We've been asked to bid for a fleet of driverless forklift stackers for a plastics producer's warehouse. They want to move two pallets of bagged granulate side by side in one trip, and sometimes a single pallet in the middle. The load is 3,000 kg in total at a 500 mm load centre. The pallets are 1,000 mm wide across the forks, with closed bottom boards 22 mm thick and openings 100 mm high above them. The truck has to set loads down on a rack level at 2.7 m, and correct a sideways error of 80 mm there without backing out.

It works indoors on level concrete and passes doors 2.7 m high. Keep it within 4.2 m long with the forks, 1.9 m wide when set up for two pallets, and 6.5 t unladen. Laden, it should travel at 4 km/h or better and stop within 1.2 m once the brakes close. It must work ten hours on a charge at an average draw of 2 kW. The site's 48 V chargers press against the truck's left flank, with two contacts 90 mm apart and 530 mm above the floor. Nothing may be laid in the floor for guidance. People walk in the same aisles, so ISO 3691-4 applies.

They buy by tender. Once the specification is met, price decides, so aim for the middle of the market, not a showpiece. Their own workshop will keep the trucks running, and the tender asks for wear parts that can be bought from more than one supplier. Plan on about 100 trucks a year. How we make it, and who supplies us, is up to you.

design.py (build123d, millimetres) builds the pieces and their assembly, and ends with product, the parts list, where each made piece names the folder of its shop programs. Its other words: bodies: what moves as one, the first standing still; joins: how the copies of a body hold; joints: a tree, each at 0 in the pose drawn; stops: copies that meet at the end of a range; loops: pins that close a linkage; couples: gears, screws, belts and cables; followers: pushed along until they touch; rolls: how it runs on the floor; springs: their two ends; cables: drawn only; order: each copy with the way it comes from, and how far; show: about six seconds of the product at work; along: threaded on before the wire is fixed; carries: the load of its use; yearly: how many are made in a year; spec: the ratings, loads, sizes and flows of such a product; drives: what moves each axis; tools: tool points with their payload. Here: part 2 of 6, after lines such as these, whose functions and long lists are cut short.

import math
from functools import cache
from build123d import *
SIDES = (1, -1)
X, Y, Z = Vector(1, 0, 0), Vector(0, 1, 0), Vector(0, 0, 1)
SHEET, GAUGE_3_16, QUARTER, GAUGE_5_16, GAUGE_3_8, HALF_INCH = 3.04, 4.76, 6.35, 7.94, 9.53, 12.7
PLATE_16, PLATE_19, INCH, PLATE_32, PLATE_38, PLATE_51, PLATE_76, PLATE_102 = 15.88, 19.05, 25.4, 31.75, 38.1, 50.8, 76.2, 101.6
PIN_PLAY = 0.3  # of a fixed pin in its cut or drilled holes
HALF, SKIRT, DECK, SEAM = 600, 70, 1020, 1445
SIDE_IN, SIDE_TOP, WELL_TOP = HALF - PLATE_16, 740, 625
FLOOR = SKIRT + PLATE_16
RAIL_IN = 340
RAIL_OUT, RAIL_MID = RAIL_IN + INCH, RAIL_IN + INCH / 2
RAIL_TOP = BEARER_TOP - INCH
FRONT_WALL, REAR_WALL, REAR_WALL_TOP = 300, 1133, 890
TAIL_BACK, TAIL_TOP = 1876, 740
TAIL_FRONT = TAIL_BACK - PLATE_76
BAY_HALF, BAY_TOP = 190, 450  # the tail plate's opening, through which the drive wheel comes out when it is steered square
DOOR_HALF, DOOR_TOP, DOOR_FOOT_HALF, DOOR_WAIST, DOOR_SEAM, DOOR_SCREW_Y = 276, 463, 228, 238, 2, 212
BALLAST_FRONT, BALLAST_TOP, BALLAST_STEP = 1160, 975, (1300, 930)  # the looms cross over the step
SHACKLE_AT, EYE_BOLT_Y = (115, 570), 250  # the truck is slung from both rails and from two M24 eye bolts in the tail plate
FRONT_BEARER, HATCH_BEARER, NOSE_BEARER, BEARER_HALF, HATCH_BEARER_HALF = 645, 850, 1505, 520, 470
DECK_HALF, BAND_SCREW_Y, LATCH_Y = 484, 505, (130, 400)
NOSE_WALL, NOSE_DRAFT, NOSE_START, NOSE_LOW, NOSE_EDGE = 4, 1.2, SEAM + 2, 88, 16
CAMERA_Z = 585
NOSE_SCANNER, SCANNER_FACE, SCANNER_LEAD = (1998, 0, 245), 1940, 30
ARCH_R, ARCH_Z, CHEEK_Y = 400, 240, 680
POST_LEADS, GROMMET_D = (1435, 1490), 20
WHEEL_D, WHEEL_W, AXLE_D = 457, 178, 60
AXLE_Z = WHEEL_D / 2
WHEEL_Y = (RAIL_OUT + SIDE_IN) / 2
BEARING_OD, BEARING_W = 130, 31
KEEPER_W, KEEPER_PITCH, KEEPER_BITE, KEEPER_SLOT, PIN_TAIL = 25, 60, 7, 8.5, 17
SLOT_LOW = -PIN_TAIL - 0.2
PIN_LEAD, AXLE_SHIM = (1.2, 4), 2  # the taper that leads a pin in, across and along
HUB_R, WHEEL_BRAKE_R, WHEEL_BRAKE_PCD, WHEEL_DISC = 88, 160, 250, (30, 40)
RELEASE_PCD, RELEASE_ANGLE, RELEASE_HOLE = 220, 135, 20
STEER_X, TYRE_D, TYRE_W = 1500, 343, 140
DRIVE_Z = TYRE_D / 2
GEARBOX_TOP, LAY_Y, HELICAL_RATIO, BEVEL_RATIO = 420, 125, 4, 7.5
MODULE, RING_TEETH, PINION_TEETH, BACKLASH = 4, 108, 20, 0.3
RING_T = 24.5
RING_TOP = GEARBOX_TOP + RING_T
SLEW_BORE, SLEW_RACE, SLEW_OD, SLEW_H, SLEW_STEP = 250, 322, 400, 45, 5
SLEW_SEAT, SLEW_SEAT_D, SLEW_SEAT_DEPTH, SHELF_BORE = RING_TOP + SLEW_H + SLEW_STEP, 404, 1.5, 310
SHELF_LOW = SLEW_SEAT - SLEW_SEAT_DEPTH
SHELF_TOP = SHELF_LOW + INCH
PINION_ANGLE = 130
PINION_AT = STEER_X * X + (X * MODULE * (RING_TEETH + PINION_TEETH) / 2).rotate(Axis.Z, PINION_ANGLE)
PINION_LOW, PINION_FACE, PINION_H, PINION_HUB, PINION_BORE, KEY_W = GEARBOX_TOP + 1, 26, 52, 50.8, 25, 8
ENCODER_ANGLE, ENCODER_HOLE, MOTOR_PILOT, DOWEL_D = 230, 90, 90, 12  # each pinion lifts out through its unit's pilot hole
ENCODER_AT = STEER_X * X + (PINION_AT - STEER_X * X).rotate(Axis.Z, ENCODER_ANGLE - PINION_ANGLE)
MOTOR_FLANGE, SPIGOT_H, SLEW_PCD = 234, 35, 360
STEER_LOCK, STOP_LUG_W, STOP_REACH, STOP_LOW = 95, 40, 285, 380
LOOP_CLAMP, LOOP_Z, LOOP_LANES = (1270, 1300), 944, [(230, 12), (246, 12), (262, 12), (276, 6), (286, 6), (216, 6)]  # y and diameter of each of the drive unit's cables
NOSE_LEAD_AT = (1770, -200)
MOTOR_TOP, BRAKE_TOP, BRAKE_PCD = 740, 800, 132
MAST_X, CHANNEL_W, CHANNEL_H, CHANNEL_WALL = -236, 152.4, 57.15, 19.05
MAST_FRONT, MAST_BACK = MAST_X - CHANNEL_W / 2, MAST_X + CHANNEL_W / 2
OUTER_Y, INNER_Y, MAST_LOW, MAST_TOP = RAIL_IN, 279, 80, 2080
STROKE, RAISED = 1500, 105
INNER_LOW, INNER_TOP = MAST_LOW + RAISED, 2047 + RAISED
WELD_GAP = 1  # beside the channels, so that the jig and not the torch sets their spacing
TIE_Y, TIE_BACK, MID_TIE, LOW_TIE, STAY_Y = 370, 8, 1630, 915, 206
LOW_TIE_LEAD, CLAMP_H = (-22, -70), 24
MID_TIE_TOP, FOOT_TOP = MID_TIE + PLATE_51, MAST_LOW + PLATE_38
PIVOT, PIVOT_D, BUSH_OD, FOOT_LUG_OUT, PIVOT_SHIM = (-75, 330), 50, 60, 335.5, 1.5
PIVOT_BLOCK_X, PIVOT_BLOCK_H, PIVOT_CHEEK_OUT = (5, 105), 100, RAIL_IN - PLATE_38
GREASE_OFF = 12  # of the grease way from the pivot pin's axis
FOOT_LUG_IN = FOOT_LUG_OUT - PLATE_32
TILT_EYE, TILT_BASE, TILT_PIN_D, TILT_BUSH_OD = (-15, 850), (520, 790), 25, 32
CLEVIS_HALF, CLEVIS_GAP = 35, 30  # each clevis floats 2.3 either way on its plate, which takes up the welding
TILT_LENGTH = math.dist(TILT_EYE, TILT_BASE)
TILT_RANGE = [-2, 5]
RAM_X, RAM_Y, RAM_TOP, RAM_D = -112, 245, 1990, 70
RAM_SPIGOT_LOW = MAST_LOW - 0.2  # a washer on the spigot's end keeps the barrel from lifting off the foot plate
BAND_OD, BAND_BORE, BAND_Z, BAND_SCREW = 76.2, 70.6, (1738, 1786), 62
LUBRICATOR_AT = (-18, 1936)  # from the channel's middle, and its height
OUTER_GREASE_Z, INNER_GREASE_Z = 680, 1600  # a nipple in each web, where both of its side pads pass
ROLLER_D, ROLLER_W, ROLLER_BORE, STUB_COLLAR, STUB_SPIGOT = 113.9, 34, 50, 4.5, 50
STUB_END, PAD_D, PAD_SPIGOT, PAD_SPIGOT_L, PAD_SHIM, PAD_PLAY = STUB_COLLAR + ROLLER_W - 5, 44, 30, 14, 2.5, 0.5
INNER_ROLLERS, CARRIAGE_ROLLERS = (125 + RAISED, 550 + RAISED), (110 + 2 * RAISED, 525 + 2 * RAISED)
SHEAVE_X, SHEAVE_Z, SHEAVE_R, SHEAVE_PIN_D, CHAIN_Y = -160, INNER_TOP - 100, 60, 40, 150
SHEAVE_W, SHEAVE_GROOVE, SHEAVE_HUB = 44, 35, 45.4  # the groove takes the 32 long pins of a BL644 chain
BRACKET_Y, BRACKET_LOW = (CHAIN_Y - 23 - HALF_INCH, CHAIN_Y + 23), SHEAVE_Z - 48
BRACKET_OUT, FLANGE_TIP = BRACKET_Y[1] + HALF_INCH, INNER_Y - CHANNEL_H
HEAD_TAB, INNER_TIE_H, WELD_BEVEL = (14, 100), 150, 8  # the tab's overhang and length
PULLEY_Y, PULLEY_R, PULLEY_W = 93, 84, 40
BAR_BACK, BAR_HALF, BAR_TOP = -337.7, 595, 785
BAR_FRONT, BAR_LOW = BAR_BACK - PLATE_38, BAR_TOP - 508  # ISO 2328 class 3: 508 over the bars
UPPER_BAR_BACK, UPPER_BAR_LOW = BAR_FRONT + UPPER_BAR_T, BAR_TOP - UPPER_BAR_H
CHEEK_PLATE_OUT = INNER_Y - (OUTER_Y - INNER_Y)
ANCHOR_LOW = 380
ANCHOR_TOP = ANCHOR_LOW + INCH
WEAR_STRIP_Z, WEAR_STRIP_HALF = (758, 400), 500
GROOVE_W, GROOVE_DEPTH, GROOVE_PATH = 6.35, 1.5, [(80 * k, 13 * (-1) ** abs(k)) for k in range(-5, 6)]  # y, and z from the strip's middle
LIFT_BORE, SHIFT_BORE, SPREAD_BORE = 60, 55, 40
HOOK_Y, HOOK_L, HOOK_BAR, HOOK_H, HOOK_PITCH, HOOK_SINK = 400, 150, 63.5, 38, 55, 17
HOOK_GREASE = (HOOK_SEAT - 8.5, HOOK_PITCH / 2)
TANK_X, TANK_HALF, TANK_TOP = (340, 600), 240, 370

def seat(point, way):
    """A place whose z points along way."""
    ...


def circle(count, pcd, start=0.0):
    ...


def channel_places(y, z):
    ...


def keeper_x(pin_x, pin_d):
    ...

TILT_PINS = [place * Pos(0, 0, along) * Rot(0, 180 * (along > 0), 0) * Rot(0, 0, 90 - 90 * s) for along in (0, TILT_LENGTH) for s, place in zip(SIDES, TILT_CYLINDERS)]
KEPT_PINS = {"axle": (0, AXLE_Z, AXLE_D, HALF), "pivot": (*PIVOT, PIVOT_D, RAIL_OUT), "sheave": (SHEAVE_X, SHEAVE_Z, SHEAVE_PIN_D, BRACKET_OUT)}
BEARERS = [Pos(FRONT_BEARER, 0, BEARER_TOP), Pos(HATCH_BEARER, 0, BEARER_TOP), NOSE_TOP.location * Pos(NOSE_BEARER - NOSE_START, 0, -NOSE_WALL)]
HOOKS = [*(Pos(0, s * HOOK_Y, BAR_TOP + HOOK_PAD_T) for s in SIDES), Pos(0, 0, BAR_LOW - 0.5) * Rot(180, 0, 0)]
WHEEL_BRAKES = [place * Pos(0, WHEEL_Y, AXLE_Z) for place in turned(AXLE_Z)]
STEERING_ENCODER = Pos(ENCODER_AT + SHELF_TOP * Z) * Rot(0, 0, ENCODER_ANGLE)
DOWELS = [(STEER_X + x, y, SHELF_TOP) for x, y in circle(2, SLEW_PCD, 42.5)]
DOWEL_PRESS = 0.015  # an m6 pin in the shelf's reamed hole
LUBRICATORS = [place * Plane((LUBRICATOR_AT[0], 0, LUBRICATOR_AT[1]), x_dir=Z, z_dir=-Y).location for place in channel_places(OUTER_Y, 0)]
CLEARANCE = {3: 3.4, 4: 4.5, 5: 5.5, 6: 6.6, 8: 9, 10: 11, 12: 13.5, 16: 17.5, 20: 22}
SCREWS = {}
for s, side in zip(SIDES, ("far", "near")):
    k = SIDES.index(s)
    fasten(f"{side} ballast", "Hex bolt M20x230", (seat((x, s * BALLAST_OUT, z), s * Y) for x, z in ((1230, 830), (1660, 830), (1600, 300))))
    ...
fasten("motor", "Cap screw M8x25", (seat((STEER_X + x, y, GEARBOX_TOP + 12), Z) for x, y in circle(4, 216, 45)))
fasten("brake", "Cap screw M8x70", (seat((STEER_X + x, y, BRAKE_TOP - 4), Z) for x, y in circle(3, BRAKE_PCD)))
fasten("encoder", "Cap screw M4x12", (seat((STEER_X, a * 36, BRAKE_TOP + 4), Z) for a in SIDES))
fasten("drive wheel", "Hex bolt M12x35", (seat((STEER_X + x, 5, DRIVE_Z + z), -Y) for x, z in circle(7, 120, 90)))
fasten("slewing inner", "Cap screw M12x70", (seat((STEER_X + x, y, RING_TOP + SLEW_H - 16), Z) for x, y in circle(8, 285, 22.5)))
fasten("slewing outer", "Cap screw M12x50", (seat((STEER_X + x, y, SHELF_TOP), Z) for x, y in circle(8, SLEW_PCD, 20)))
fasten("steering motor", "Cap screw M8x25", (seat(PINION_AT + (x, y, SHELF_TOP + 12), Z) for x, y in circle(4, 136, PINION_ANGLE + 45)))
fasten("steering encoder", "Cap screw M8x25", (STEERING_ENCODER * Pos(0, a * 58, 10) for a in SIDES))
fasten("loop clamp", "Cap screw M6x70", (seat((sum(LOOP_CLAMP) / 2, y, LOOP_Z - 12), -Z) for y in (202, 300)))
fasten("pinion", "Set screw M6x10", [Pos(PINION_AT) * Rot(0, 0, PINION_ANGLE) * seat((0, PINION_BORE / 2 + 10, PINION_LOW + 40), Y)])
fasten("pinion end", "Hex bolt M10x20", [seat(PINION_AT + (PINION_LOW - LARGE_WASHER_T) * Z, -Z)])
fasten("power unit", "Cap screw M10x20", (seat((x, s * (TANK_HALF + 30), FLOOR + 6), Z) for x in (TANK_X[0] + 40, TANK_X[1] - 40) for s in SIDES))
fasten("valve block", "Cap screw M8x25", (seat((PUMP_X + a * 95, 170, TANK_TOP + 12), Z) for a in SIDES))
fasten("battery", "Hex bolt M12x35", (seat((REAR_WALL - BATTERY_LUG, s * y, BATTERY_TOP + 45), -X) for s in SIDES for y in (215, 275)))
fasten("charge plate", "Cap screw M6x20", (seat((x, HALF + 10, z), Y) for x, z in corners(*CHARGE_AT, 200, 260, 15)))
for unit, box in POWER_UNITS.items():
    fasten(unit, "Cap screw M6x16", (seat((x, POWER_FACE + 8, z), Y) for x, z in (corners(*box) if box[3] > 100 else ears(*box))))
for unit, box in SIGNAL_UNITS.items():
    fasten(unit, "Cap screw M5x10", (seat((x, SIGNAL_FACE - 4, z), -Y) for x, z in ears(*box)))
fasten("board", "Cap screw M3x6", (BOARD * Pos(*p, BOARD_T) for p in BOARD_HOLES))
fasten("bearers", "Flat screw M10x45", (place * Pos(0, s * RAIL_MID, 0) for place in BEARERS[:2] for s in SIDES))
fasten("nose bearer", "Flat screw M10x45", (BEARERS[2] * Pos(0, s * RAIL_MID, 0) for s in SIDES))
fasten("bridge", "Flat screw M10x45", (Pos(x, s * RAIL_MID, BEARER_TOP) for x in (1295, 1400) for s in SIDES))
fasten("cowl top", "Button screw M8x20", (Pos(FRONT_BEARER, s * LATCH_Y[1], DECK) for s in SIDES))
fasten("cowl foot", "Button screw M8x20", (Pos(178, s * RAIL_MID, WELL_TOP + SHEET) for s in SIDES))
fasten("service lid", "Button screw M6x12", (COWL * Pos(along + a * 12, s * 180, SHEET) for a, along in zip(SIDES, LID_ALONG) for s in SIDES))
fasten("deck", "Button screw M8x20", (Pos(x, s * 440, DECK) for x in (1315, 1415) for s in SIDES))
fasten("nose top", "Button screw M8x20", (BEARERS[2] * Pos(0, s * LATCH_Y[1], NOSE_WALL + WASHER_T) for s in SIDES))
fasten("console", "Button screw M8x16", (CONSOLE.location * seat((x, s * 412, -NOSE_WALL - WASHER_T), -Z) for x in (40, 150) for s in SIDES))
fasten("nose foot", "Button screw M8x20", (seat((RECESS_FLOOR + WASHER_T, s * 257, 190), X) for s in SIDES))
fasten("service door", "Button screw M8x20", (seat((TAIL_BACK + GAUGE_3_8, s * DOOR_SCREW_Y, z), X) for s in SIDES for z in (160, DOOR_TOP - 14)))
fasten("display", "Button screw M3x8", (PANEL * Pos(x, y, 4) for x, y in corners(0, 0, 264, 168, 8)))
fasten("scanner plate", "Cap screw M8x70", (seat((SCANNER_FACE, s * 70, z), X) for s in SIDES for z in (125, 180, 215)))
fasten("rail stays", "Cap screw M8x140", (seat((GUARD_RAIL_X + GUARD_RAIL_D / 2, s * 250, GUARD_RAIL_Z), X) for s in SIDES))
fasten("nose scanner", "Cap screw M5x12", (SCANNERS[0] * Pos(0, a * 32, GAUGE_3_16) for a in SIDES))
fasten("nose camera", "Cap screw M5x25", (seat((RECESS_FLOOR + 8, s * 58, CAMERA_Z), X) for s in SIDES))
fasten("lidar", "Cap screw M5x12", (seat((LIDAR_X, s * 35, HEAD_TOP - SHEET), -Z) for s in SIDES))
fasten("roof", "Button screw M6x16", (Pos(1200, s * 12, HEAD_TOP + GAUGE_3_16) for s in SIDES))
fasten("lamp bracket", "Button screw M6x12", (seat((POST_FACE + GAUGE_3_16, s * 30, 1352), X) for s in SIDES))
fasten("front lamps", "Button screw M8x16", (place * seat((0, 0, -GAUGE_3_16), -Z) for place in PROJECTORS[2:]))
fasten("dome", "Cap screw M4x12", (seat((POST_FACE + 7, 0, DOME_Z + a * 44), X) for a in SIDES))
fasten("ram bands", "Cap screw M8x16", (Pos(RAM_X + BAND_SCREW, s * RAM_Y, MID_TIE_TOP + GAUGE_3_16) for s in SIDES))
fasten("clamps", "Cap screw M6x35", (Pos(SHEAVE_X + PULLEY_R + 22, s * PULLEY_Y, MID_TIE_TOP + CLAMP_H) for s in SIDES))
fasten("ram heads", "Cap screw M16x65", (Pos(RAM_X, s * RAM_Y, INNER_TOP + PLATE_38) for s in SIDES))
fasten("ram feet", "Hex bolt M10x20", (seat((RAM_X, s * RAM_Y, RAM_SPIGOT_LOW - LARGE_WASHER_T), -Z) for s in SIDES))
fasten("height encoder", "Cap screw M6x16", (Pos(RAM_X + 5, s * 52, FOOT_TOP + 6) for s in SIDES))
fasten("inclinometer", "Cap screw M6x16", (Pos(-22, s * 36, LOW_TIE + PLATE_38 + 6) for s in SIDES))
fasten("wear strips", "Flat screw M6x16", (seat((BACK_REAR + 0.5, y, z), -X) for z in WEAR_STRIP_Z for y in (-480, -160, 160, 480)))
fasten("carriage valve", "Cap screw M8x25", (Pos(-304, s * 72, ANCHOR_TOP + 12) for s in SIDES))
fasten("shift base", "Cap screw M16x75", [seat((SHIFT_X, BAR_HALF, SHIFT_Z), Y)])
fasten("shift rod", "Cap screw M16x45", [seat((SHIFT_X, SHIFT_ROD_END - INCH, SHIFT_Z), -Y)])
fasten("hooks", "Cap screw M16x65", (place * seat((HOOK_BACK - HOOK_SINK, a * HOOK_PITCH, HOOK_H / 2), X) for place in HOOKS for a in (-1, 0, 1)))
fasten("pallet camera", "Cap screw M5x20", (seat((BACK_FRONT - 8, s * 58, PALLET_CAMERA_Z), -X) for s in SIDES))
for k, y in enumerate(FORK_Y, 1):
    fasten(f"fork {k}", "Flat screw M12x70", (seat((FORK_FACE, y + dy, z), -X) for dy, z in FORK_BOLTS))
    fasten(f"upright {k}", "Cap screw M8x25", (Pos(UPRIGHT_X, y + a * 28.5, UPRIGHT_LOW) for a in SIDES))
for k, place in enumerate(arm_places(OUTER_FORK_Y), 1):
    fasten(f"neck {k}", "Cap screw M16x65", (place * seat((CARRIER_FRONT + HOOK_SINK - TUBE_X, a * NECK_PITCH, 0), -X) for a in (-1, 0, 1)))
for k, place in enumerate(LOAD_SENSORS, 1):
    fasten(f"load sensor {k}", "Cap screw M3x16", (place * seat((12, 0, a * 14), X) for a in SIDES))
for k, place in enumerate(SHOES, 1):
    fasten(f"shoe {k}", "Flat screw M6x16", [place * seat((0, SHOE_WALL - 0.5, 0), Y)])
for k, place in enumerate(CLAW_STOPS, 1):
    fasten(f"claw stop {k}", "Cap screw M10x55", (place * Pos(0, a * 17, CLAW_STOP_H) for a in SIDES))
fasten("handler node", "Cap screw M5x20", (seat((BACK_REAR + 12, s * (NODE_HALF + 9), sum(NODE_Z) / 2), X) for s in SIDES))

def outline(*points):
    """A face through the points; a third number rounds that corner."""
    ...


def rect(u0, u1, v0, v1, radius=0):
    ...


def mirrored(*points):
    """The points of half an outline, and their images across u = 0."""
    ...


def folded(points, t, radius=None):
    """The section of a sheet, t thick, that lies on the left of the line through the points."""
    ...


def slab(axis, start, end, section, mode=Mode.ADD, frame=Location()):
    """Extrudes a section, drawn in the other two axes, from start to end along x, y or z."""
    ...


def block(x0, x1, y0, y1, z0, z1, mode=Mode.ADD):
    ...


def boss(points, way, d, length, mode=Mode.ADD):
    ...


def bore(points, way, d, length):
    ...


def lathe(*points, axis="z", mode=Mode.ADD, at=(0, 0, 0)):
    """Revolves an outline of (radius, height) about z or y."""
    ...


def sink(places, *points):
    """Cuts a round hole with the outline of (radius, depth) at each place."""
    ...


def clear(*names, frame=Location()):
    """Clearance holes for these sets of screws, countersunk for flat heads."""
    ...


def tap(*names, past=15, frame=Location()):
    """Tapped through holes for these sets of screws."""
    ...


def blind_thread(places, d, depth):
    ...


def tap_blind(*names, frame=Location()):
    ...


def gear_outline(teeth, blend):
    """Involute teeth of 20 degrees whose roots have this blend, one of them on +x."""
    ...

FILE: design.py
def make_front_wall():
    with BuildPart() as wall:
        slab("x", FRONT_WALL, FRONT_WALL + PLATE_16, outline(*mirrored((RAIL_IN, FLOOR), (RAIL_IN, 600), (265, 600), (245, TANK_TOP + 15, 20))))
    return wall.part


def make_well_wall():
    with BuildPart() as wall:
        block(FRONT_WALL, FRONT_WALL + PLATE_16, RAIL_OUT, SIDE_IN, FLOOR, 600)
        bore([(FRONT_WALL, WHEEL_Y, AXLE_Z)], X, GROMMET_D, PLATE_16)  # for the wheel brake's lead
    return wall.part


def make_rear_wall():
    with BuildPart() as wall:
        block(REAR_WALL, REAR_WALL + PLATE_16, -RAIL_IN, RAIL_IN, FLOOR, REAR_WALL_TOP)
        tap("battery")
    return wall.part


def make_shelf_blank(pilot=MOTOR_PILOT):
    with BuildPart() as blank:
        block(REAR_WALL + PLATE_16, TAIL_FRONT, -RAIL_IN, RAIL_IN, SHELF_LOW, SHELF_TOP)
        bore([(STEER_X, 0, SHELF_LOW)], Z, SHELF_BORE, INCH)
        bore([PINION_AT + SHELF_LOW * Z], Z, pilot, INCH)
        bore([ENCODER_AT + SHELF_LOW * Z], Z, ENCODER_HOLE, INCH)
        bore(DOWELS, -Z, DOWEL_D, INCH)
        bore([(*NOSE_LEAD_AT, SHELF_LOW)], Z, 36, INCH)
        clear("slewing outer")
        tap("steering motor", "steering encoder")
    return blank.part


def make_shelf():
    """The slewing bearing's seat is faced flat to 0.1 after welding; its dowels and the steering motor's pilot set the gears' centre distance."""
    with BuildPart() as shelf:
        add(make_shelf_blank())
        bore([(STEER_X, 0, SHELF_LOW)], Z, SLEW_SEAT_D, SLEW_SEAT_DEPTH)
    return shelf.part


def make_steering_stop():
    with BuildPart() as stop:
        block(-PLATE_38 / 2, PLATE_38 / 2, -PLATE_38 / 2, PLATE_38 / 2, STOP_LOW, SHELF_LOW)
    return stop.part


STEERING_STOPS = [Pos(STEER_X, 0, 0) * Rot(0, 0, s * STEER_LOCK) * Pos(s * (STOP_LUG_W + PLATE_38) / 2, PLATE_38 / 2 - STOP_REACH, 0) for s in SIDES]


def make_tail_plate():
    with BuildPart() as tail:
        block(TAIL_FRONT, TAIL_BACK, -RAIL_IN, RAIL_IN, FLOOR, TAIL_TOP)
        slab("x", TAIL_FRONT, TAIL_BACK, outline(*mirrored((BAY_HALF, FLOOR), (BAY_HALF, BAY_TOP, 40))), Mode.SUBTRACT)
        tap_blind("service door", "rail stays", "nose foot", "nose camera")
        blind_thread([Pos(TAIL_FRONT + PLATE_76 / 2, s * EYE_BOLT_Y, TAIL_TOP) for s in SIDES], 24, 42)
        bore([(TAIL_FRONT, 0, CAMERA_Z)], X, 22, PLATE_76)
    return tail.part


def door_corners(gap, low):
    """y, z and radius of each corner, at a gap round the service door; its foot stands between the guard rail's stays."""
    foot, half, waist = DOOR_FOOT_HALF + gap, DOOR_HALF + gap, DOOR_WAIST - gap
    return mirrored((foot, low), (foot, waist, 10 - gap), (half, waist, 10 + gap), (half, DOOR_TOP + gap, 15 + gap))


def make_service_door():
    """Gives on the drive wheel's bolts and the steering gears."""
    with BuildPart() as door:
        slab("x", TAIL_BACK, TAIL_BACK + GAUGE_3_8, outline(*door_corners(0, NOSE_LOW)))
        bore([(TAIL_BACK, 0, NOSE_SCANNER[2] - SCANNER_LEAD)], X, 22, GAUGE_3_8)
        clear("service door")
        tap("scanner plate")
    return door.part


def make_cheek_block():
    length = CHEEK_Y - SHEET - HALF
    with BuildPart() as stud:
        block(-INCH / 2, INCH / 2, 0, length, -INCH / 2, INCH / 2)
        blind_thread([seat((0, length, 0), Y)], 8, 16)
        bore([(-INCH / 2, 22, 0)], X, 8, INCH)
    return stud.part


def make_ballast(layer):
    start = RAIL_OUT + layer * PLATE_102
    low, middle, top = ((1815, 1815, 1790), (1790, 1780, 1715))[layer]
    with BuildPart() as ballast:
        slab("y", start, start + PLATE_102, outline((BALLAST_FRONT, FLOOR), (low, FLOOR), (middle, 500), (top, BALLAST_TOP, 30), (BALLAST_STEP[0], BALLAST_TOP, 20),
                                                    (*BALLAST_STEP, 20), (BALLAST_FRONT, BALLAST_STEP[1], 30)))
        clear("far ballast")
    return ballast.part


def make_bearer(half=BEARER_HALF):
    """The short one, over the battery, ends clear of the bands and comes out with two screws."""
    with BuildPart() as bearer:
        block(-INCH, INCH, -half, half, -INCH, 0)
        clear("bearers", frame=BEARERS[0])
        bore([(0, s * y, -INCH) for s in SIDES for y in (*LATCH_Y, BAND_SCREW_Y) if y < half], Z, 8, INCH)
    return bearer.part


# ---------------------------------------------------------------- pins and load wheels

def pin_length(name):
    start = {"axle": RAIL_IN, "pivot": PIVOT_CHEEK_OUT - PLATE_16 - PIN_LEAD[1], "sheave": PULLEY_Y - PULLEY_W / 2 - 6}[name]
    return KEPT_PINS[name][3] + PIN_TAIL - start


def pin_profile(name):
    """(radius, height) from the slotted end at height 0 downward."""
    r, length = KEPT_PINS[name][2] / 2 - (PIN_PLAY / 2 if name == "pivot" else 0.01), pin_length(name)
    if name == "sheave":
        return [(r - 1, 0), (r, -1), (r, 5 - length), (25, 5 - length), (25, 0.5 - length), (24.5, -length)]
    return [(r - 1, 0), (r, -1), (r, PIN_LEAD[1] - length), (r - PIN_LEAD[0], -length)]


PIVOT_NIPPLE = seat((GREASE_OFF, 0, -pin_length("pivot")), -Z)
GREASE_OUTLET = (FOOT_LUG_IN + FOOT_LUG_OUT) / 2 - RAIL_OUT - PIN_TAIL  # along the pivot pin
GREASE_DEPTH, NIPPLE_THREAD = pin_length("pivot") + GREASE_OUTLET + 3, 8


def make_pin(name):
    """A pin with a slot for a DIN 15058 keeper plate."""
    r = KEPT_PINS[name][2] / 2
    with BuildPart() as pin:
        lathe((0, 0), *pin_profile(name), (0, -pin_length(name)))
        block(r - KEEPER_BITE, r, -r, r, SLOT_LOW, SLOT_LOW + KEEPER_SLOT, Mode.SUBTRACT)
        if name == "pivot":
            sink([PIVOT_NIPPLE], (3, 0), (3, NIPPLE_THREAD), (2.5, NIPPLE_THREAD), (2.5, GREASE_DEPTH), (0, GREASE_DEPTH + 1.5))
            bore([(r, 0, GREASE_OUTLET)], -X, 3, r - GREASE_OFF)
    return pin.part


def pin_places(name):
    x, z, _, y = KEPT_PINS[name]
    return [Plane((x, s * (y + PIN_TAIL), z), x_dir=X, z_dir=s * Y).location for s in SIDES]


def make_nipple():
    with BuildPart() as nipple:
        lathe((0, -5.5), (2.6, -5.5), (3, -5), (3, 0), (0, 0))
        with BuildSketch():
            RegularPolygon(3.5, 6, major_radius=False)
        extrude(amount=3)
        nipple_head(3)
    return nipple.part


def nipple_head(z):
    lathe((0, z), (2.2, z), (2.2, z + 2.5), (3.25, z + 4), (2, z + 7), (0, z + 7))


def grease_way(places, depth):
    """A nipple's thread and the drilling behind it."""
    sink(places, (3, 0), (3, NIPPLE_THREAD), (2.5, NIPPLE_THREAD), (2.5, depth))


CLEVIS_NIPPLE = seat((0, -CLEVIS_HALF, 0), -Y)
STRIP_NIPPLES = [seat((BAR_BACK, y, WEAR_STRIP_Z[1] + z), X) for y, z in (GROOVE_PATH[-1], GROOVE_PATH[0])]
# Copies 1 and 2 are on the mast's pivots, 3 and 4 on the hooks, 5 to 8 on the tilt pins, 9 to 12 on the outer and inner channels, 13 and 14 behind the lower wear strip.
NIPPLES = [*(place * PIVOT_NIPPLE for place in pin_places("pivot")), *(place * Pos(*HOOK_GREASE, HOOK_H) for place in HOOKS[:2]), *(place * CLEVIS_NIPPLE for place in TILT_PINS),
           *(seat((MAST_X, s * y, z), s * Y) for y, z in ((OUTER_Y, OUTER_GREASE_Z), (INNER_Y, INNER_GREASE_Z)) for s in SIDES), *STRIP_NIPPLES]


def make_keeper():
    with BuildPart() as keeper:
        slab("z", 0, GAUGE_5_16, rect(-KEEPER_W / 2, KEEPER_W / 2, -45, 45, 3))
        bore([(0, a * KEEPER_PITCH / 2, 0) for a in SIDES], Z, CLEARANCE[10], GAUGE_5_16)
    return keeper.part


KEEPERS = [Plane((keeper_x(x, d), s * y, z), x_dir=X, z_dir=s * Y).location for x, z, d, y in KEPT_PINS.values() for s in SIDES]
WHEELS = [Pos(0, s * WHEEL_Y, AXLE_Z) for s in SIDES]
WHEEL_BEARINGS = [wheel * seat((0, a * (WHEEL_W / 2 - BEARING_W), 0), a * Y) for wheel in WHEELS for a in SIDES]
END_SPACER_L, MID_SPACER_L = (SIDE_IN - RAIL_OUT - WHEEL_W) / 2 - AXLE_SHIM - 0.2, WHEEL_W - 2 * BEARING_W
SPACER_OD, SPACER_BORE = 76.2, 60.325


def make_ring(bore_d, outside, width, edge=0.0):
    with BuildPart() as ring:
        boss([(0, 0, 0)], Z, outside, width)
        bore([(0, 0, 0)], Z, bore_d, width)
        if edge:
            chamfer(ring.edges().filter_by(GeomType.CIRCLE), edge)
    return ring.part


def make_tyre(d, width, thick):
    with BuildPart() as tyre:
        lathe((d / 2 - thick, -width / 2), (d / 2, 6 - width / 2, 10), (d / 2, width / 2 - 6, 10), (d / 2 - thick, width / 2), axis="y")
    return tyre.part


def make_wheel_hub():
    w, rim, seat_r = WHEEL_W / 2, WHEEL_D / 2 - 45, (BEARING_OD - 0.04) / 2  # the bearing seats are P7
    shoulder, waist = w - BEARING_W, SPACER_OD / 2 + 0.5  # the waist keeps the bearing spacer in line for the axle
    half = [(shoulder - 3, waist), (shoulder - 3, 58), (shoulder, 58), (shoulder, seat_r), (w, seat_r), (w, HUB_R), (14, HUB_R), (14, rim - 16), (w, rim - 10), (w, rim)]
    with BuildPart() as hub:
        lathe(*[(r, y) for y, r in mirrored(*half)], axis="y")
    return hub.part


def release_screws(places, kind):
    """A brake's captive screws: turned in, they draw its armature off the disc, so that the truck can be towed without power."""
    with Locations(*places):
        add(make_screw(kind))


def make_wheel_brake():
    """Pressure plate, armature and coil body, in the wheel's dish; its flange is also the wheel's outer spacer. A key reaches its release screws once the scanner pod is off."""
    face, outside, r = WHEEL_W / 2, SIDE_IN - WHEEL_Y, WHEEL_BRAKE_R
    inner, outer = WHEEL_DISC[0] - 0.2, WHEEL_DISC[1] + 0.2
    with BuildPart() as brake:
        lathe((100, 22), (r, 22), (r, outside), (SPACER_BORE / 2 + 1, outside), (SPACER_BORE / 2, outside - 1), (SPACER_BORE / 2, face), (SPACER_OD / 2, face), (SPACER_OD / 2, face + 3),
              (HUB_R + 4, face + 3), (HUB_R + 4, outer), (r - 8, outer), (r - 8, inner), (100, inner), axis="y")
        tap_blind("far wheel brake", frame=WHEEL_BRAKES[0])
        heads = [(x, outside - 13, z) for x, z in circle(2, RELEASE_PCD, RELEASE_ANGLE)]
        bore(heads, Y, RELEASE_HOLE, 13)
        release_screws([seat(head, Y) for head in heads], "Cap screw M12x50")
    return brake.part


def make_wheel_disc():
    with BuildPart() as disc:
        lathe((HUB_R, WHEEL_DISC[0]), (WHEEL_BRAKE_R - 10, WHEEL_DISC[0]), (WHEEL_BRAKE_R - 10, WHEEL_DISC[1]), (HUB_R, WHEEL_DISC[1]), axis="y")
    return disc.part


# ---------------------------------------------------------------- drive unit

HELICAL_Z = (364, 394)
CROWN_FACE, BEVEL_R = LAY_Y - 15, 14


def make_gearbox_case():
    with BuildPart() as case:
        boss([(STEER_X, 0, 354)], Z, 320, GEARBOX_TOP - 354)
        boss([(STEER_X, LAY_Y, 354)], Z, 228, GEARBOX_TOP - 354)
        slab("y", 80, 175, outline((STEER_X - 90, 356), (STEER_X - 124, DRIVE_Z - 120, 110), (STEER_X + 124, DRIVE_Z - 120, 110), (STEER_X + 90, 356)))
        boss([(STEER_X, 175, DRIVE_Z)], Y, 150, 14)
        block(STEER_X - STOP_LUG_W / 2, STEER_X + STOP_LUG_W / 2, -STOP_REACH, -150, STOP_LOW, GEARBOX_TOP - 5)
        top, inside, outside = GEARBOX_TOP + SPIGOT_H, MOTOR_FLANGE / 2 + 0.03, SLEW_BORE / 2 - 0.06  # one spigot centres the motor, the ring gear and the slewing bearing
        lathe((inside, GEARBOX_TOP), (outside, GEARBOX_TOP), (outside, top - 1), (outside - 1, top), (inside + 1, top), (inside, top - 1), at=(STEER_X, 0, 0))
        bore([(STEER_X, LAY_Y, HELICAL_Z[0] - 2)], Z, 208, 34)
        bore([(STEER_X, 0, HELICAL_Z[0] - 2)], Z, 56, GEARBOX_TOP)
        bore([(STEER_X, LAY_Y, DRIVE_Z)], Z, 40, HELICAL_Z[1] + 14 - DRIVE_Z)
        bore([(STEER_X, 80, DRIVE_Z)], Y, 100, 15)
        bore([(STEER_X, 93, DRIVE_Z)], Y, 212, 50)
        bore([(STEER_X, 143, DRIVE_Z)], Y, 60, 34)
        tap_blind("motor", "slewing inner")
    return case.part


def make_gearbox_input():
    with BuildPart() as pinion:
        lathe((0, HELICAL_Z[0]), (24.9, HELICAL_Z[0]), (24.9, HELICAL_Z[1] + 2), (27.95, HELICAL_Z[1] + 2), (27.95, GEARBOX_TOP - 2), (14, GEARBOX_TOP - 2), (14, 380), (0, 380), at=(STEER_X, 0, 0))
    return pinion.part


def make_gearbox_layshaft():
    low = DRIVE_Z + 72
    with BuildPart() as shaft:
        lathe((0, low), (BEVEL_R, low), (BEVEL_R, low + 36), (19.95, low + 36), (19.95, HELICAL_Z[0]), (99.9, HELICAL_Z[0]), (99.9, HELICAL_Z[1]), (19.95, HELICAL_Z[1]),
              (19.95, HELICAL_Z[1] + 13.9), (0, HELICAL_Z[1] + 13.9), at=(STEER_X, LAY_Y, 0))
    return shaft.part


def make_gearbox_output():
    with BuildPart() as output:
        lathe((0, 6), (40, 6), (40, 20), (76, 20), (76, 48), (55, 60), (55, 79.9), (49.95, 79.9), (49.95, 93.1), (104, 93.1), (104, CROWN_FACE + 0.5), (29.95, CROWN_FACE + 0.5),
              (29.95, 176), (0, 176), axis="y", at=(STEER_X, 0, DRIVE_Z))
        tap_blind("drive wheel")
    return output.part


def make_drive_rim():
    rim, w = TYRE_D / 2 - 36, TYRE_W / 2
    with BuildPart() as wheel:
        lathe((40.05, 5), (rim - 14, 5), (rim - 10, -w), (rim, -w), (rim, w), (rim - 10, w), (rim - 14, 20), (40.05, 20), axis="y", at=(STEER_X, 0, DRIVE_Z))
        clear("drive wheel")
    return wheel.part


def make_ring_gear():
    """Both faces are ground after hardening: the upper one is the seat of the slewing bearing."""
    with BuildPart() as ring:
        slab("z", 0, RING_T, gear_outline(RING_TEETH, 0.8))
        bore([(0, 0, 0)], Z, SLEW_BORE, RING_T)
        clear("slewing inner", frame=RING_GEAR)
    return ring.part


def make_pinion():
    with BuildPart() as pinion:
        slab("z", 0, PINION_FACE, gear_outline(PINION_TEETH, 1.52))
        boss([(0, 0, 0)], Z, PINION_HUB, PINION_H)
        bore([(0, 0, 0)], Z, PINION_BORE, PINION_H)
        block(0, PINION_BORE / 2 + 3.3, -KEY_W / 2, KEY_W / 2, 0, PINION_H, Mode.SUBTRACT)  # DIN 6885 keyway
        bore([(0, 0, 40)], Y, 6, PINION_HUB)
    return pinion.part


RING_GEAR = Pos(STEER_X, 0, GEARBOX_TOP) * Rot(0, 0, PINION_ANGLE + 180 / RING_TEETH)
PINION = Pos(PINION_AT + PINION_LOW * Z) * Rot(0, 0, PINION_ANGLE)


def make_slewing_inner():
    r, middle = SLEW_RACE / 2, RING_TOP + (SLEW_H + SLEW_STEP) / 2
    with BuildPart() as ring:
        lathe((SLEW_BORE / 2, RING_TOP), (r - 1, RING_TOP), (r - 1, middle - 8), (r + 7, middle), (r - 1, middle + 8), (r - 1, RING_TOP + SLEW_H), (SLEW_BORE / 2, RING_TOP + SLEW_H), at=(STEER_X, 0, 0))
        clear("slewing inner")
        bore([p.position for p in SCREWS["slewing inner"][1]], Z, 20, 16)
    return ring.part


def make_slewing_outer():
    r, middle = SLEW_RACE / 2 + 0.1, RING_TOP + (SLEW_H + SLEW_STEP) / 2
    with BuildPart() as ring:
        lathe((SLEW_OD / 2, RING_TOP + SLEW_STEP), (r, RING_TOP + SLEW_STEP), (r, middle - 7), (r + 7, middle), (r, middle + 7), (r, SLEW_SEAT), (SLEW_OD / 2, SLEW_SEAT), at=(STEER_X, 0, 0))
        tap_blind("slewing outer")
        bore(DOWELS, -Z, DOWEL_D + DOWEL_PRESS + 0.02, INCH + 18)
    return ring.part


def make_stator():
    low, top = GEARBOX_TOP, MOTOR_TOP
    with BuildPart() as stator:
        lathe((14.05, low), (MOTOR_FLANGE / 2, low), (MOTOR_FLANGE / 2, low + 12), (95, low + 12), (95, top - 4), (91, top), (14.05, top), (14.05, top - 26), (56, top - 26), (56, low + 26), (14.05, low + 26), at=(STEER_X, 0, 0))
        block(STEER_X - 40, STEER_X + 40, -124, -85, top - 90, top - 10)  # terminal block
        clear("motor")
        tap_blind("brake")
    return stator.part


def make_rotor():
    low, top = GEARBOX_TOP, MOTOR_TOP
    with BuildPart() as rotor:
        lathe((0, 380), (14, 380), (14, low + 26.1), (55, low + 26.1), (55, top - 26.1), (14, top - 26.1), (14, top + 30), (6, top + 30), (6, BRAKE_TOP + 22), (0, BRAKE_TOP + 22), at=(STEER_X, 0, 0))
    return rotor.part


def make_brake_body():
    """Pressure plate, spacer sleeves, armature and coil body."""
    with BuildPart() as brake:
        lathe((24, MOTOR_TOP), (76, MOTOR_TOP), (76, MOTOR_TOP + 6), (24, MOTOR_TOP + 6), at=(STEER_X, 0, 0))
        lathe((24, MOTOR_TOP + 16.4), (74, MOTOR_TOP + 16.4), (74, MOTOR_TOP + 24), (76, MOTOR_TOP + 24), (76, BRAKE_TOP - 4), (48, BRAKE_TOP - 4), (48, BRAKE_TOP), (24, BRAKE_TOP), at=(STEER_X, 0, 0))
        boss([(p.position.X, p.position.Y, MOTOR_TOP + 6) for p in SCREWS["brake"][1]], Z, 14, 11)
        release_screws([Pos(STEER_X + x, y, BRAKE_TOP - 4) for x, y in circle(2, BRAKE_PCD, 30)], "Cap screw M6x35")
        clear("brake")
        tap_blind("encoder")
    return brake.part


def make_brake_disc():
    with BuildPart() as disc:
        lathe((14, MOTOR_TOP + 2), (22, MOTOR_TOP + 2), (22, MOTOR_TOP + 6.2), (57, MOTOR_TOP + 6.2), (57, MOTOR_TOP + 16.2), (22, MOTOR_TOP + 16.2), (22, MOTOR_TOP + 26), (14, MOTOR_TOP + 26), at=(STEER_X, 0, 0))
    return disc.part


def make_encoder():
    with BuildPart() as encoder:
        lathe((6.1, BRAKE_TOP), (42, BRAKE_TOP), (42, BRAKE_TOP + 4), (29, BRAKE_TOP + 4), (29, BRAKE_TOP + 36, 3), (0, BRAKE_TOP + 36), (0, BRAKE_TOP + 24), (6.1, BRAKE_TOP + 24), at=(STEER_X, 0, 0))
        clear("encoder")
    return encoder.part


STEERING_MOTOR = Pos(PINION_AT + SHELF_TOP * Z) * Rot(0, 0, PINION_ANGLE)


def make_steering_case():
    nose, pilot = PINION_LOW + PINION_H + 1 - SHELF_TOP, MOTOR_PILOT / 2 - 0.1
    with BuildPart() as case:
        slab("z", 0, 12, rect(-58, 58, -58, 58, 10))
        lathe((0, 12), (52, 12), (52, 115), (0, 115))
        slab("z", 115, 265, rect(-40, 40, -40, 40, 8))
        lathe((0, 265), (36, 265), (36, 295, 4), (0, 295))
        lathe((0, nose), (pilot - 1, nose), (pilot, nose + 1), (pilot, 0), (0, 0))
        bore([(0, 0, nose)], Z, PINION_BORE + 0.05, 70)
        bore([(0, 0, nose + 70)], Z, 70, 16.2)
        clear("steering motor", frame=STEERING_MOTOR)
    return case.part

def make_steering_shaft():
    r, carrier = PINION_BORE / 2 - 0.015, PINION_H + 71.1
    with BuildPart() as shaft:
        lathe((0, 0), (r - 1, 0), (r, 1), (r, carrier), (34, carrier), (34, carrier + 16), (0, carrier + 16))
        block(r - 4, r + 1, -KEY_W / 2, KEY_W / 2, 5, 45, Mode.SUBTRACT)
        tap_blind("pinion end", frame=PINION)
    return shaft.part


def make_key():
    with BuildPart() as key:
        block(PINION_BORE / 2 - 4, PINION_BORE / 2 + 3, 0.01 - KEY_W / 2, KEY_W / 2 - 0.01, 5, 45)
    return key.part


def make_steering_encoder():
    with BuildPart() as encoder:
        slab("z", 0, 10, rect(-50, 50, -68, 68, 20))
        lathe((0, -20), (ENCODER_HOLE / 2 - 1.2, -20), (ENCODER_HOLE / 2 - 0.2, -19), (ENCODER_HOLE / 2 - 0.2, 10), (29, 10), (29, 70, 3), (0, 70))
        bore([(0, 0, -20)], Z, 12.05, 50)
        bore([(0, 0, 30)], Z, 44, 4.2)
        clear("steering encoder", frame=STEERING_ENCODER)
    return encoder.part


def make_encoder_pinion():
    low = GEARBOX_TOP + 5 - SHELF_TOP
    with BuildPart() as pinion:
        slab("z", low, low + 16, gear_outline(PINION_TEETH, 1.52))
        lathe((0, low + 16), (12, low + 16), (12, low + 30), (6, low + 30), (6, 30.1), (20, 30.1), (20, 34.1), (0, 34.1))
    return pinion.part


def make_loop_clamp():
    """Holds the drive unit's cables where their free loop begins."""
    ends = [place.position.Y for place in SCREWS["loop clamp"][1]]
    with BuildPart() as clamp:
        slab("z", LOOP_Z - 12, RAIL_TOP, rect(*LOOP_CLAMP, ends[0] - 8, ends[1] + 8, 4))
        for y, d in LOOP_LANES:
            bore([(LOOP_CLAMP[0], y, LOOP_Z)], X, d, LOOP_CLAMP[1] - LOOP_CLAMP[0])
        clear("loop clamp")
    return clamp.part


# ---------------------------------------------------------------- mast

def channel_section():
    w, wall = CHANNEL_W / 2, CHANNEL_WALL
    return outline(*mirrored((w, 0), (w, CHANNEL_H), (w - wall, CHANNEL_H), (w - wall, wall)))


def make_outer_channel():
    with BuildPart() as channel:
        slab("z", 0, MAST_TOP - MAST_LOW, channel_section())
        bore([(LUBRICATOR_AT[0], 0, LUBRICATOR_AT[1] - MAST_LOW)], Y, 4, CHANNEL_WALL)
        bore([(0, 0, OUTER_GREASE_Z - MAST_LOW)], Y, 6, CHANNEL_WALL)
        tap_blind("near lubricator", frame=channel_places(OUTER_Y, MAST_LOW)[1])
    return channel.part


def make_lubricator():
    with BuildPart() as flange:
        slab("z", 0, 3, rect(-25, 25, -8, 8, 7))
        nipple_head(3)
        clear("far lubricator", frame=LUBRICATORS[0])
    return flange.part


def make_inner_channel():
    with BuildPart() as channel:
        slab("z", 0, INNER_TOP - INNER_LOW, channel_section())
        bore([(0, 0, z - INNER_LOW) for z in INNER_ROLLERS], Y, STUB_SPIGOT, CHANNEL_WALL)
        bore([(0, 0, INNER_GREASE_Z - INNER_LOW)], Y, 6, CHANNEL_WALL)
    return channel.part


def tie_outline(*inside):
    half = [(TIE_Y, TIE_BACK, 90), (TIE_Y, MAST_FRONT + 20), (OUTER_Y + 10, MAST_FRONT), (OUTER_Y + WELD_GAP, MAST_FRONT), (OUTER_Y + WELD_GAP, MAST_BACK), (INNER_Y + 6, MAST_BACK), *inside]
    with BuildSketch() as sketch:
        add(outline(*[(x, y, *r) for y, x, *r in mirrored(*half)]))
        with Locations(*[(MAST_BACK, s * OUTER_Y) for s in SIDES]):
            Circle(6, mode=Mode.SUBTRACT)  # reliefs for the channels' corners
    return sketch.sketch


def make_top_tie():
    with BuildPart() as tie:
        slab("z", MAST_TOP - PLATE_38, MAST_TOP, tie_outline((INNER_Y + 6, -50, 15)))
    return tie.part


def make_middle_tie():
    with BuildPart() as tie:
        slab("z", MID_TIE, MID_TIE_TOP, tie_outline((INNER_Y + 6, RAM_X + 39, 20), (RAM_Y - 42, RAM_X + 39, 20), (RAM_Y - 42, -135, 15)))
        bore([(SHEAVE_X + SHEAVE_R, s * CHAIN_Y, MID_TIE) for s in SIDES], Z, CLEARANCE[20], PLATE_51)
        bore([(SHEAVE_X + PULLEY_R, s * PULLEY_Y + a * 14, MID_TIE) for s in SIDES for a in SIDES], Z, 25, PLATE_51)  # a crimped hose end or an M12 plug passes
        bore([(RAM_X + 5, 0, MID_TIE)], Z, 25, PLATE_51)
        tap_blind("ram bands", "clamps")
    return tie.part


def make_low_tie():
    with BuildPart() as tie:
        block(-60, -60 + PLATE_76, -OUTER_Y, OUTER_Y, LOW_TIE, LOW_TIE + PLATE_38)
        tap_blind("inclinometer")
        bore([(*LOW_TIE_LEAD, LOW_TIE)], Z, GROMMET_D, PLATE_38)
    return tie.part


def make_tie_stay():
    with BuildPart() as stay:
        block(-40, -40 + INCH, STAY_Y - INCH, STAY_Y + INCH, MID_TIE_TOP, MAST_TOP - PLATE_38)
    return stay.part


def make_tilt_lug():  # its upper rear corner is left square, and carries the low tie
    x, z = TILT_EYE
    with BuildPart() as lug:
        slab("y", OUTER_Y, OUTER_Y + INCH, outline((MAST_FRONT + 15, 720, 10), (-120, 720, 40), (x + 40, z - 45, 30), (x + 40, 965, 8), (MAST_FRONT + 15, 965, 10)))
        bore([(x, OUTER_Y, z)], Y, TILT_BUSH_OD, INCH)
    return lug.part


def make_tilt_bush():
    """Slit like a spring pin, and 0.6 over size when free, so it grips in a drilled hole; the slit stands square to the load."""
    with BuildPart() as bush:
        add(make_ring(TILT_PIN_D, TILT_BUSH_OD, 25, 0.5))
        bore([(0, 0, (25 - BUSH_GROOVE[0]) / 2)], Z, TILT_PIN_D + 2 * BUSH_GROOVE[1], BUSH_GROOVE[0])  # grease groove
        block(-1.5, 1.5, 0, TILT_BUSH_OD, 0, 25, Mode.SUBTRACT)
    return bush.part


TILT_BUSHES = [Plane((x, s * (RAIL_MID - 12.5), z), x_dir=X, z_dir=s * Y).location for x, z in (TILT_BASE, TILT_EYE) for s in SIDES]


def make_foot_lug():
    x, z = PIVOT
    with BuildPart() as lug:
        slab("y", FOOT_LUG_IN, FOOT_LUG_OUT, outline((MAST_BACK, MAST_LOW), (-50, MAST_LOW), (-50, 215, 30), (x + 65, z - 45, 60), (x + 65, z + 45, 60), (MAST_BACK + 20, 560), (MAST_BACK, 560)))
        bore([(x, FOOT_LUG_IN, z)], Y, BUSH_OD, PLATE_32)
    return lug.part


def bush_profile():
    r, flange = BUSH_OD / 2 + 0.045, RAIL_IN - FOOT_LUG_OUT - PIVOT_SHIM - 0.2
    return [(37.5, flange), (37.5, 0), (r, 0), (r, 1 - PLATE_32), (r - 0.5, -PLATE_32)]


BUSH_BORE, BUSH_RELIEF, BUSH_GROOVE = PIVOT_D - PIN_PLAY + 0.2, 2, (4, 1)  # the bore closes by 0.08 when the bush is pressed in


def make_pivot_bush():
    (flange, top), _, (seat_r, _), *end = bush_profile()
    r = BUSH_BORE / 2
    with BuildPart() as bush:
        lathe((r, top), (flange, top), (flange, 0), (seat_r - 0.5, 0), (seat_r - 0.5, -BUSH_RELIEF), (seat_r, -BUSH_RELIEF), *end, (r + 0.5, -PLATE_32), (r, 0.5 - PLATE_32))
        bore([(0, 0, -(PLATE_32 + BUSH_GROOVE[0]) / 2)], Z, BUSH_BORE + 2 * BUSH_GROOVE[1], BUSH_GROOVE[0])  # grease groove
    return bush.part


def make_foot_plate():
    with BuildPart() as foot:
        block(MAST_BACK + 6, -58, -FOOT_LUG_IN, FOOT_LUG_IN, MAST_LOW, FOOT_TOP)
        bore([(RAM_X, s * RAM_Y, MAST_LOW) for s in SIDES], Z, 25, PLATE_38)
        tap_blind("height encoder")
    return foot.part


WIRE_EYE = seat((RAM_X + 5, 0, INNER_TOP), -Z)


def make_mast_head():
    """It is cut back to the channels' tracks, so that the carriage's upper rollers, plates and hoses rise through it; a tab over each web takes a 12 fillet."""
    web, front, back = INNER_Y - CHANNEL_WALL + 1.5, MAST_FRONT + CHANNEL_WALL - 1.5, MAST_BACK - CHANNEL_WALL + 1.5
    tongue, (over, length) = BRACKET_OUT + 2, HEAD_TAB
    tab = [(y, MAST_X - x, r) for x, y, r in mirrored((length / 2, INNER_Y, 4), (length / 2, INNER_Y + over, 6))]
    half = [(tongue, SHEAVE_X - 62, 5), (tongue, back, 5), (web, back, 3), (web, front, 3), (FLANGE_TIP, front), (FLANGE_TIP, MAST_FRONT), (INNER_Y, MAST_FRONT), *tab, (INNER_Y, -58, 30)]
    with BuildPart() as head:
        slab("z", INNER_TOP, INNER_TOP + PLATE_38, outline(*[(x, y, *r) for y, x, *r in mirrored(*half)]))
        clear("ram heads")
        blind_thread([WIRE_EYE], 6, 15)
    return head.part


def make_eye_bolt():
    with BuildPart() as eye:
        lathe((0, -13), (2.5, -13), (3, -12.4), (3, 0), (10, 0), (10, 4), (6, 7), (0, 7))
        with Locations(seat((0, 0, 18), Y)):
            Torus(12, 3)
    return eye.part


def bevelled_section(y0, y1):
    """A plate in line with the channels' rear flanges, bevelled from both faces at each end for a weld through its whole thickness."""
    front, back, b = MAST_BACK - PLATE_19, MAST_BACK, WELD_BEVEL
    return outline((front, y0 + b), (front + b, y0), (back - b, y0), (back, y0 + b), (back, y1 - b), (back - b, y1), (front + b, y1), (front, y1 - b))


def make_inner_tie():
    with BuildPart() as tie:
        slab("z", 0, INNER_TIE_H, bevelled_section(-FLANGE_TIP, FLANGE_TIP))
    return tie.part


def make_knee_blank():
    room = SHEAVE_PIN_D / 2 + 4
    with BuildPart() as blank:
        block(MAST_BACK - PLATE_19, MAST_BACK, BRACKET_OUT, FLANGE_TIP, BRACKET_LOW, INNER_TOP)
        slab("x", MAST_BACK - PLATE_19, MAST_BACK, rect(BRACKET_OUT - 10, BRACKET_OUT + PIN_TAIL + 2, SHEAVE_Z - room, SHEAVE_Z + room, 6), Mode.SUBTRACT)  # round the sheave pin's tail
    return blank.part


def make_head_knee():
    """Ties a channel's rear flange to the outer sheave bracket, so that a side load's moment enters the head on a wide base."""
    with BuildPart() as knee:
        add(make_knee_blank())
        slab("z", BRACKET_LOW, INNER_TOP, bevelled_section(BRACKET_OUT, FLANGE_TIP), Mode.INTERSECT)
    return knee.part


HEAD_KNEES = [Location(), Pos(2 * MAST_BACK - PLATE_19, 0, 0) * Rot(0, 0, 180)]


def make_sheave_bracket():
    """The foot of each outer one is the carriage's upper stop."""
    with BuildPart() as bracket:
        slab("y", 0, HALF_INCH, outline((SHEAVE_X - 60, INNER_TOP), (SHEAVE_X - 60, BRACKET_LOW, 3), (SHEAVE_X + 48, BRACKET_LOW, 15), (SHEAVE_X + 60, INNER_TOP)))
        bore([(SHEAVE_X, 0, SHEAVE_Z)], Y, SHEAVE_PIN_D + PIN_PLAY, HALF_INCH)
        tap("far sheave keeper", frame=Pos(0, BRACKET_Y[1], 0))
    return bracket.part


def make_sheave():
    r, w, g = SHEAVE_R - 9, SHEAVE_W / 2, SHEAVE_GROOVE / 2
    with BuildPart() as sheave:
        lathe(*[(radius, y) for y, radius in mirrored((w, 36.05), (w, r + 13), (g + 1, r + 13), (g, r))], axis="y")
    return sheave.part


PULLEY_GROOVE, PULLEY_BORE = 33, SHEAVE_PIN_D + 0.3


def make_hose_pulley():
    r, w, g = PULLEY_R - 6, PULLEY_W / 2, PULLEY_GROOVE / 2
    with BuildPart() as pulley:
        lathe(*[(radius, z) for z, radius in mirrored((w, PULLEY_BORE / 2), (w, r + 12), (g, r + 12), (g, r))])
    return pulley.part


CLAMPS = [Pos(SHEAVE_X + PULLEY_R, s * PULLEY_Y, MID_TIE_TOP) for s in SIDES]


def make_clamp(d):
    """Anchors two lines of diameter d on their way up to a pulley."""
    with BuildPart() as clamp:
        slab("z", 0, CLAMP_H, rect(-14, 32, -21, 21, 4))
        bore([(d / 2 - 6, a * 9, 0) for a in SIDES], Z, d, CLAMP_H)
        clear("clamps", frame=CLAMPS[0])
    return clamp.part


def stub_profile():
    r, spigot = ROLLER_BORE / 2 + 0.01, STUB_SPIGOT / 2 - 0.03
    return [(r - 1, STUB_END), (r, STUB_END - 1), (r, STUB_COLLAR), (36.5, STUB_COLLAR), (36.5, 0), (spigot, 0), (spigot, 4 - CHANNEL_WALL), (spigot - 4, -CHANNEL_WALL)]


PAD_SEAT, PAD_SEAT_DRILL = [(PAD_SPIGOT / 2 + 0.5, 0), (PAD_SPIGOT / 2, 0.5), (PAD_SPIGOT / 2, PAD_SPIGOT_L + 1)], 25


def make_roller_stub():
    """Its fitted spigot takes the shear; it is welded round the collar and in the bevel at the spigot's end, which is ground flush."""
    with BuildPart() as stub:
        lathe((0, STUB_END), *stub_profile(), (0, -CHANNEL_WALL))
        sink([Pos(0, 0, STUB_END)], *PAD_SEAT, (PAD_SEAT_DRILL / 2, PAD_SPIGOT_L + 1), (PAD_SEAT_DRILL / 2, PAD_SPIGOT_L + 3), (0, PAD_SPIGOT_L + 3 + 0.3 * PAD_SEAT_DRILL))
    return stub.part


def pad_profile():
    r, top = PAD_SPIGOT / 2 + 0.025, OUTER_Y - CHANNEL_WALL - PAD_PLAY - INNER_Y - STUB_END - PAD_SHIM
    return [(r - 0.5, -PAD_SPIGOT_L), (r, 1 - PAD_SPIGOT_L), (r, 0), (PAD_D / 2, 0), (PAD_D / 2, top - 1), (PAD_D / 2 - 1, top)]


def make_side_pad():
    """Takes the side thrust on the channel's greased web. From 0 to 5 of shims under it set the play at the track's tightest place, and take up wear."""
    with BuildPart() as pad:
        lathe((0, pad_profile()[0][1]), *pad_profile(), (0, pad_profile()[-1][1]))
        bore([(0, 0, -PAD_SPIGOT_L)], Z, 8, 2 * PAD_SPIGOT_L)  # an M8 screw jacks it out of its stub
    return pad.part


STUBS = [seat((MAST_X, s * y, z), s * Y) for y, heights in ((INNER_Y, INNER_ROLLERS), (CHEEK_PLATE_OUT, CARRIAGE_ROLLERS)) for s in SIDES for z in heights]
RAMS = [Pos(RAM_X, s * RAM_Y, 0) for s in SIDES]
PISTON_Z = FOOT_TOP + 60


def make_ram_barrel():
    end, r = PISTON_Z + 60 + STROKE, RAM_D / 2
    with BuildPart() as barrel:
        lathe((0, RAM_SPIGOT_LOW), (12.4, RAM_SPIGOT_LOW), (12.4, FOOT_TOP), (r, FOOT_TOP), (r, RAM_TOP - 52), (r - 1.5, RAM_TOP - 50), (r, RAM_TOP - 48), (r, RAM_TOP - 2), (r - 2, RAM_TOP),
              (22.55, RAM_TOP), (22.55, end), (LIFT_BORE / 2, end), (LIFT_BORE / 2, PISTON_Z), (0, PISTON_Z))
        boss([(30, 0, FOOT_TOP + 35)], X, 26, 22)  # G3/8 port with its burst valve
        tap_blind("ram feet", frame=RAMS[0])
    return barrel.part


def make_ram_band():
    """Steadies a barrel and leaves it free along its axis, so that the foot plate alone carries it."""
    return make_ring(BAND_BORE, BAND_OD, BAND_Z[1] - BAND_Z[0])


def make_band_foot():
    with BuildPart() as foot:
        slab("y", -12.5, 12.5, folded([(BAND_OD / 2, BAND_Z[1]), (BAND_OD / 2, MID_TIE_TOP), (BAND_SCREW + 12, MID_TIE_TOP)], GAUGE_3_16, 1.5 * GAUGE_3_16))
        clear("ram bands", frame=RAMS[0])
    return foot.part


def make_ram_rod():
    low, r = PISTON_Z + RAISED, (LIFT_BORE - 0.1) / 2
    with BuildPart() as rod:
        lathe((0, low), (r, low), (r, low + 60), (22.5, low + 60), (22.5, INNER_TOP), (0, INNER_TOP))
        tap_blind("ram heads", frame=RAMS[0])
    return rod.part


def clevis(z, way):
    """A fork about a pin at z, whose root lies the given way along the cylinder."""
    slab("y", -CLEVIS_HALF, CLEVIS_HALF, outline((-35, z + way * 72), (-35, z - way * 35, 34), (35, z - way * 35, 34), (35, z + way * 72)))
    block(-40, 40, -CLEVIS_GAP / 2, CLEVIS_GAP / 2, z - way * 40, z + way * 54, Mode.SUBTRACT)
    bore([(0, -CLEVIS_HALF, z)], Y, TILT_PIN_D, 2 * CLEVIS_HALF)
    bore([(0, -CLEVIS_HALF, z + way * 32)], Y, 8, 2 * CLEVIS_HALF)


def tilt_stroke(angle):
    eye = (Vector(TILT_EYE) - Vector(PIVOT)).rotate(Axis.Z, -angle) + Vector(PIVOT)
    return (eye - Vector(TILT_BASE)).length - TILT_LENGTH


TILT_PISTON, TILT_OUT, TILT_IN = 200, tilt_stroke(TILT_RANGE[0]), tilt_stroke(TILT_RANGE[1])
TILT_PORTS, TILT_VALVE = (170, 110), 62  # G3/8


def make_tilt_barrel():
    low, top = TILT_PISTON + TILT_IN, TILT_PISTON + 45 + TILT_OUT
    with BuildPart() as barrel:
        clevis(0, 1)
        lathe((0, 72), (42.5, 72), (42.5, 345), (38, 350), (17.55, 350), (17.55, top), (35, top), (35, low), (0, low))
        block(-TILT_VALVE, -38, -18, 18, TILT_PORTS[1] - 15, TILT_PORTS[0] + 15)  # holding valve, over the cap-side port
        boss([(-50, 0, TILT_PORTS[0])], Z, 10, top - TILT_PORTS[0])  # its pipe to the rod side
        boss([(-40, 0, top)], -X, 22, 18)
    return barrel.part


def make_tilt_rod():
    with BuildPart() as rod:
        clevis(TILT_LENGTH, -1)
        lathe((0, TILT_PISTON), (34.95, TILT_PISTON), (34.95, TILT_PISTON + 45), (17.5, TILT_PISTON + 45), (17.5, TILT_LENGTH - 72), (0, TILT_LENGTH - 72))
    return rod.part


def make_clevis_pin():
    r = (TILT_PIN_D - 0.18) / 2
    with BuildPart() as pin:
        lathe((0, -CLEVIS_HALF), (r - 1, -CLEVIS_HALF), (r, 1 - CLEVIS_HALF), (r, CLEVIS_HALF), (0, CLEVIS_HALF), axis="y")
        slab("y", CLEVIS_HALF, CLEVIS_HALF + 6, outline((-25, -22, 19), (25, -22, 19), (9, 44, 8), (-9, 44, 8)))
        bore([(0, CLEVIS_HALF, 32)], Y, CLEARANCE[8], 6)
        grease_way([CLEVIS_NIPPLE], CLEVIS_HALF + 3)
        bore([(-TILT_PIN_D / 2, 0, 0)], X, 3, TILT_PIN_D)  # into the bush's groove, square to the load
    return pin.part


def make_chain_anchor():
    with BuildPart() as anchor:
        boss([(0, 0, -100)], Z, 20, 140)
        slab("y", -14, 14, outline((-11, 40), (11, 40), (11, 85, 10), (-11, 85, 10)))
    return anchor.part


ANCHOR_SEATS = [*((SHEAVE_X + SHEAVE_R, s * CHAIN_Y, MID_TIE, MID_TIE_TOP) for s in SIDES), *((SHEAVE_X - SHEAVE_R, s * CHAIN_Y, ANCHOR_LOW, ANCHOR_TOP) for s in SIDES)]


def make_height_encoder():
    with BuildPart() as encoder:
        slab("z", 0, 6, rect(-40, 40, -62, 62, 6))
        slab("z", 6, 110, rect(-42, 42, -40, 40, 8))
        boss([(0, 0, 110)], Z, 16, 20)
        bore([(0, s * 52, 0) for s in SIDES], Z, CLEARANCE[6], 6)
    return encoder.part


def make_inclinometer():
    with BuildPart() as sensor:
        slab("z", 0, 6, rect(-24, 24, -45, 45, 6))
        slab("z", 6, 32, rect(-24, 24, -26, 26, 5))
        bore([(0, s * 36, 0) for s in SIDES], Z, CLEARANCE[6], 6)
    return sensor.part


# ---------------------------------------------------------------- carriage

def make_upper_bar():
    with BuildPart() as bar:
        block(BAR_FRONT, UPPER_BAR_BACK, -BAR_HALF, BAR_HALF, UPPER_BAR_LOW, BAR_TOP)
        tap_blind("wear strips")
    return bar.part
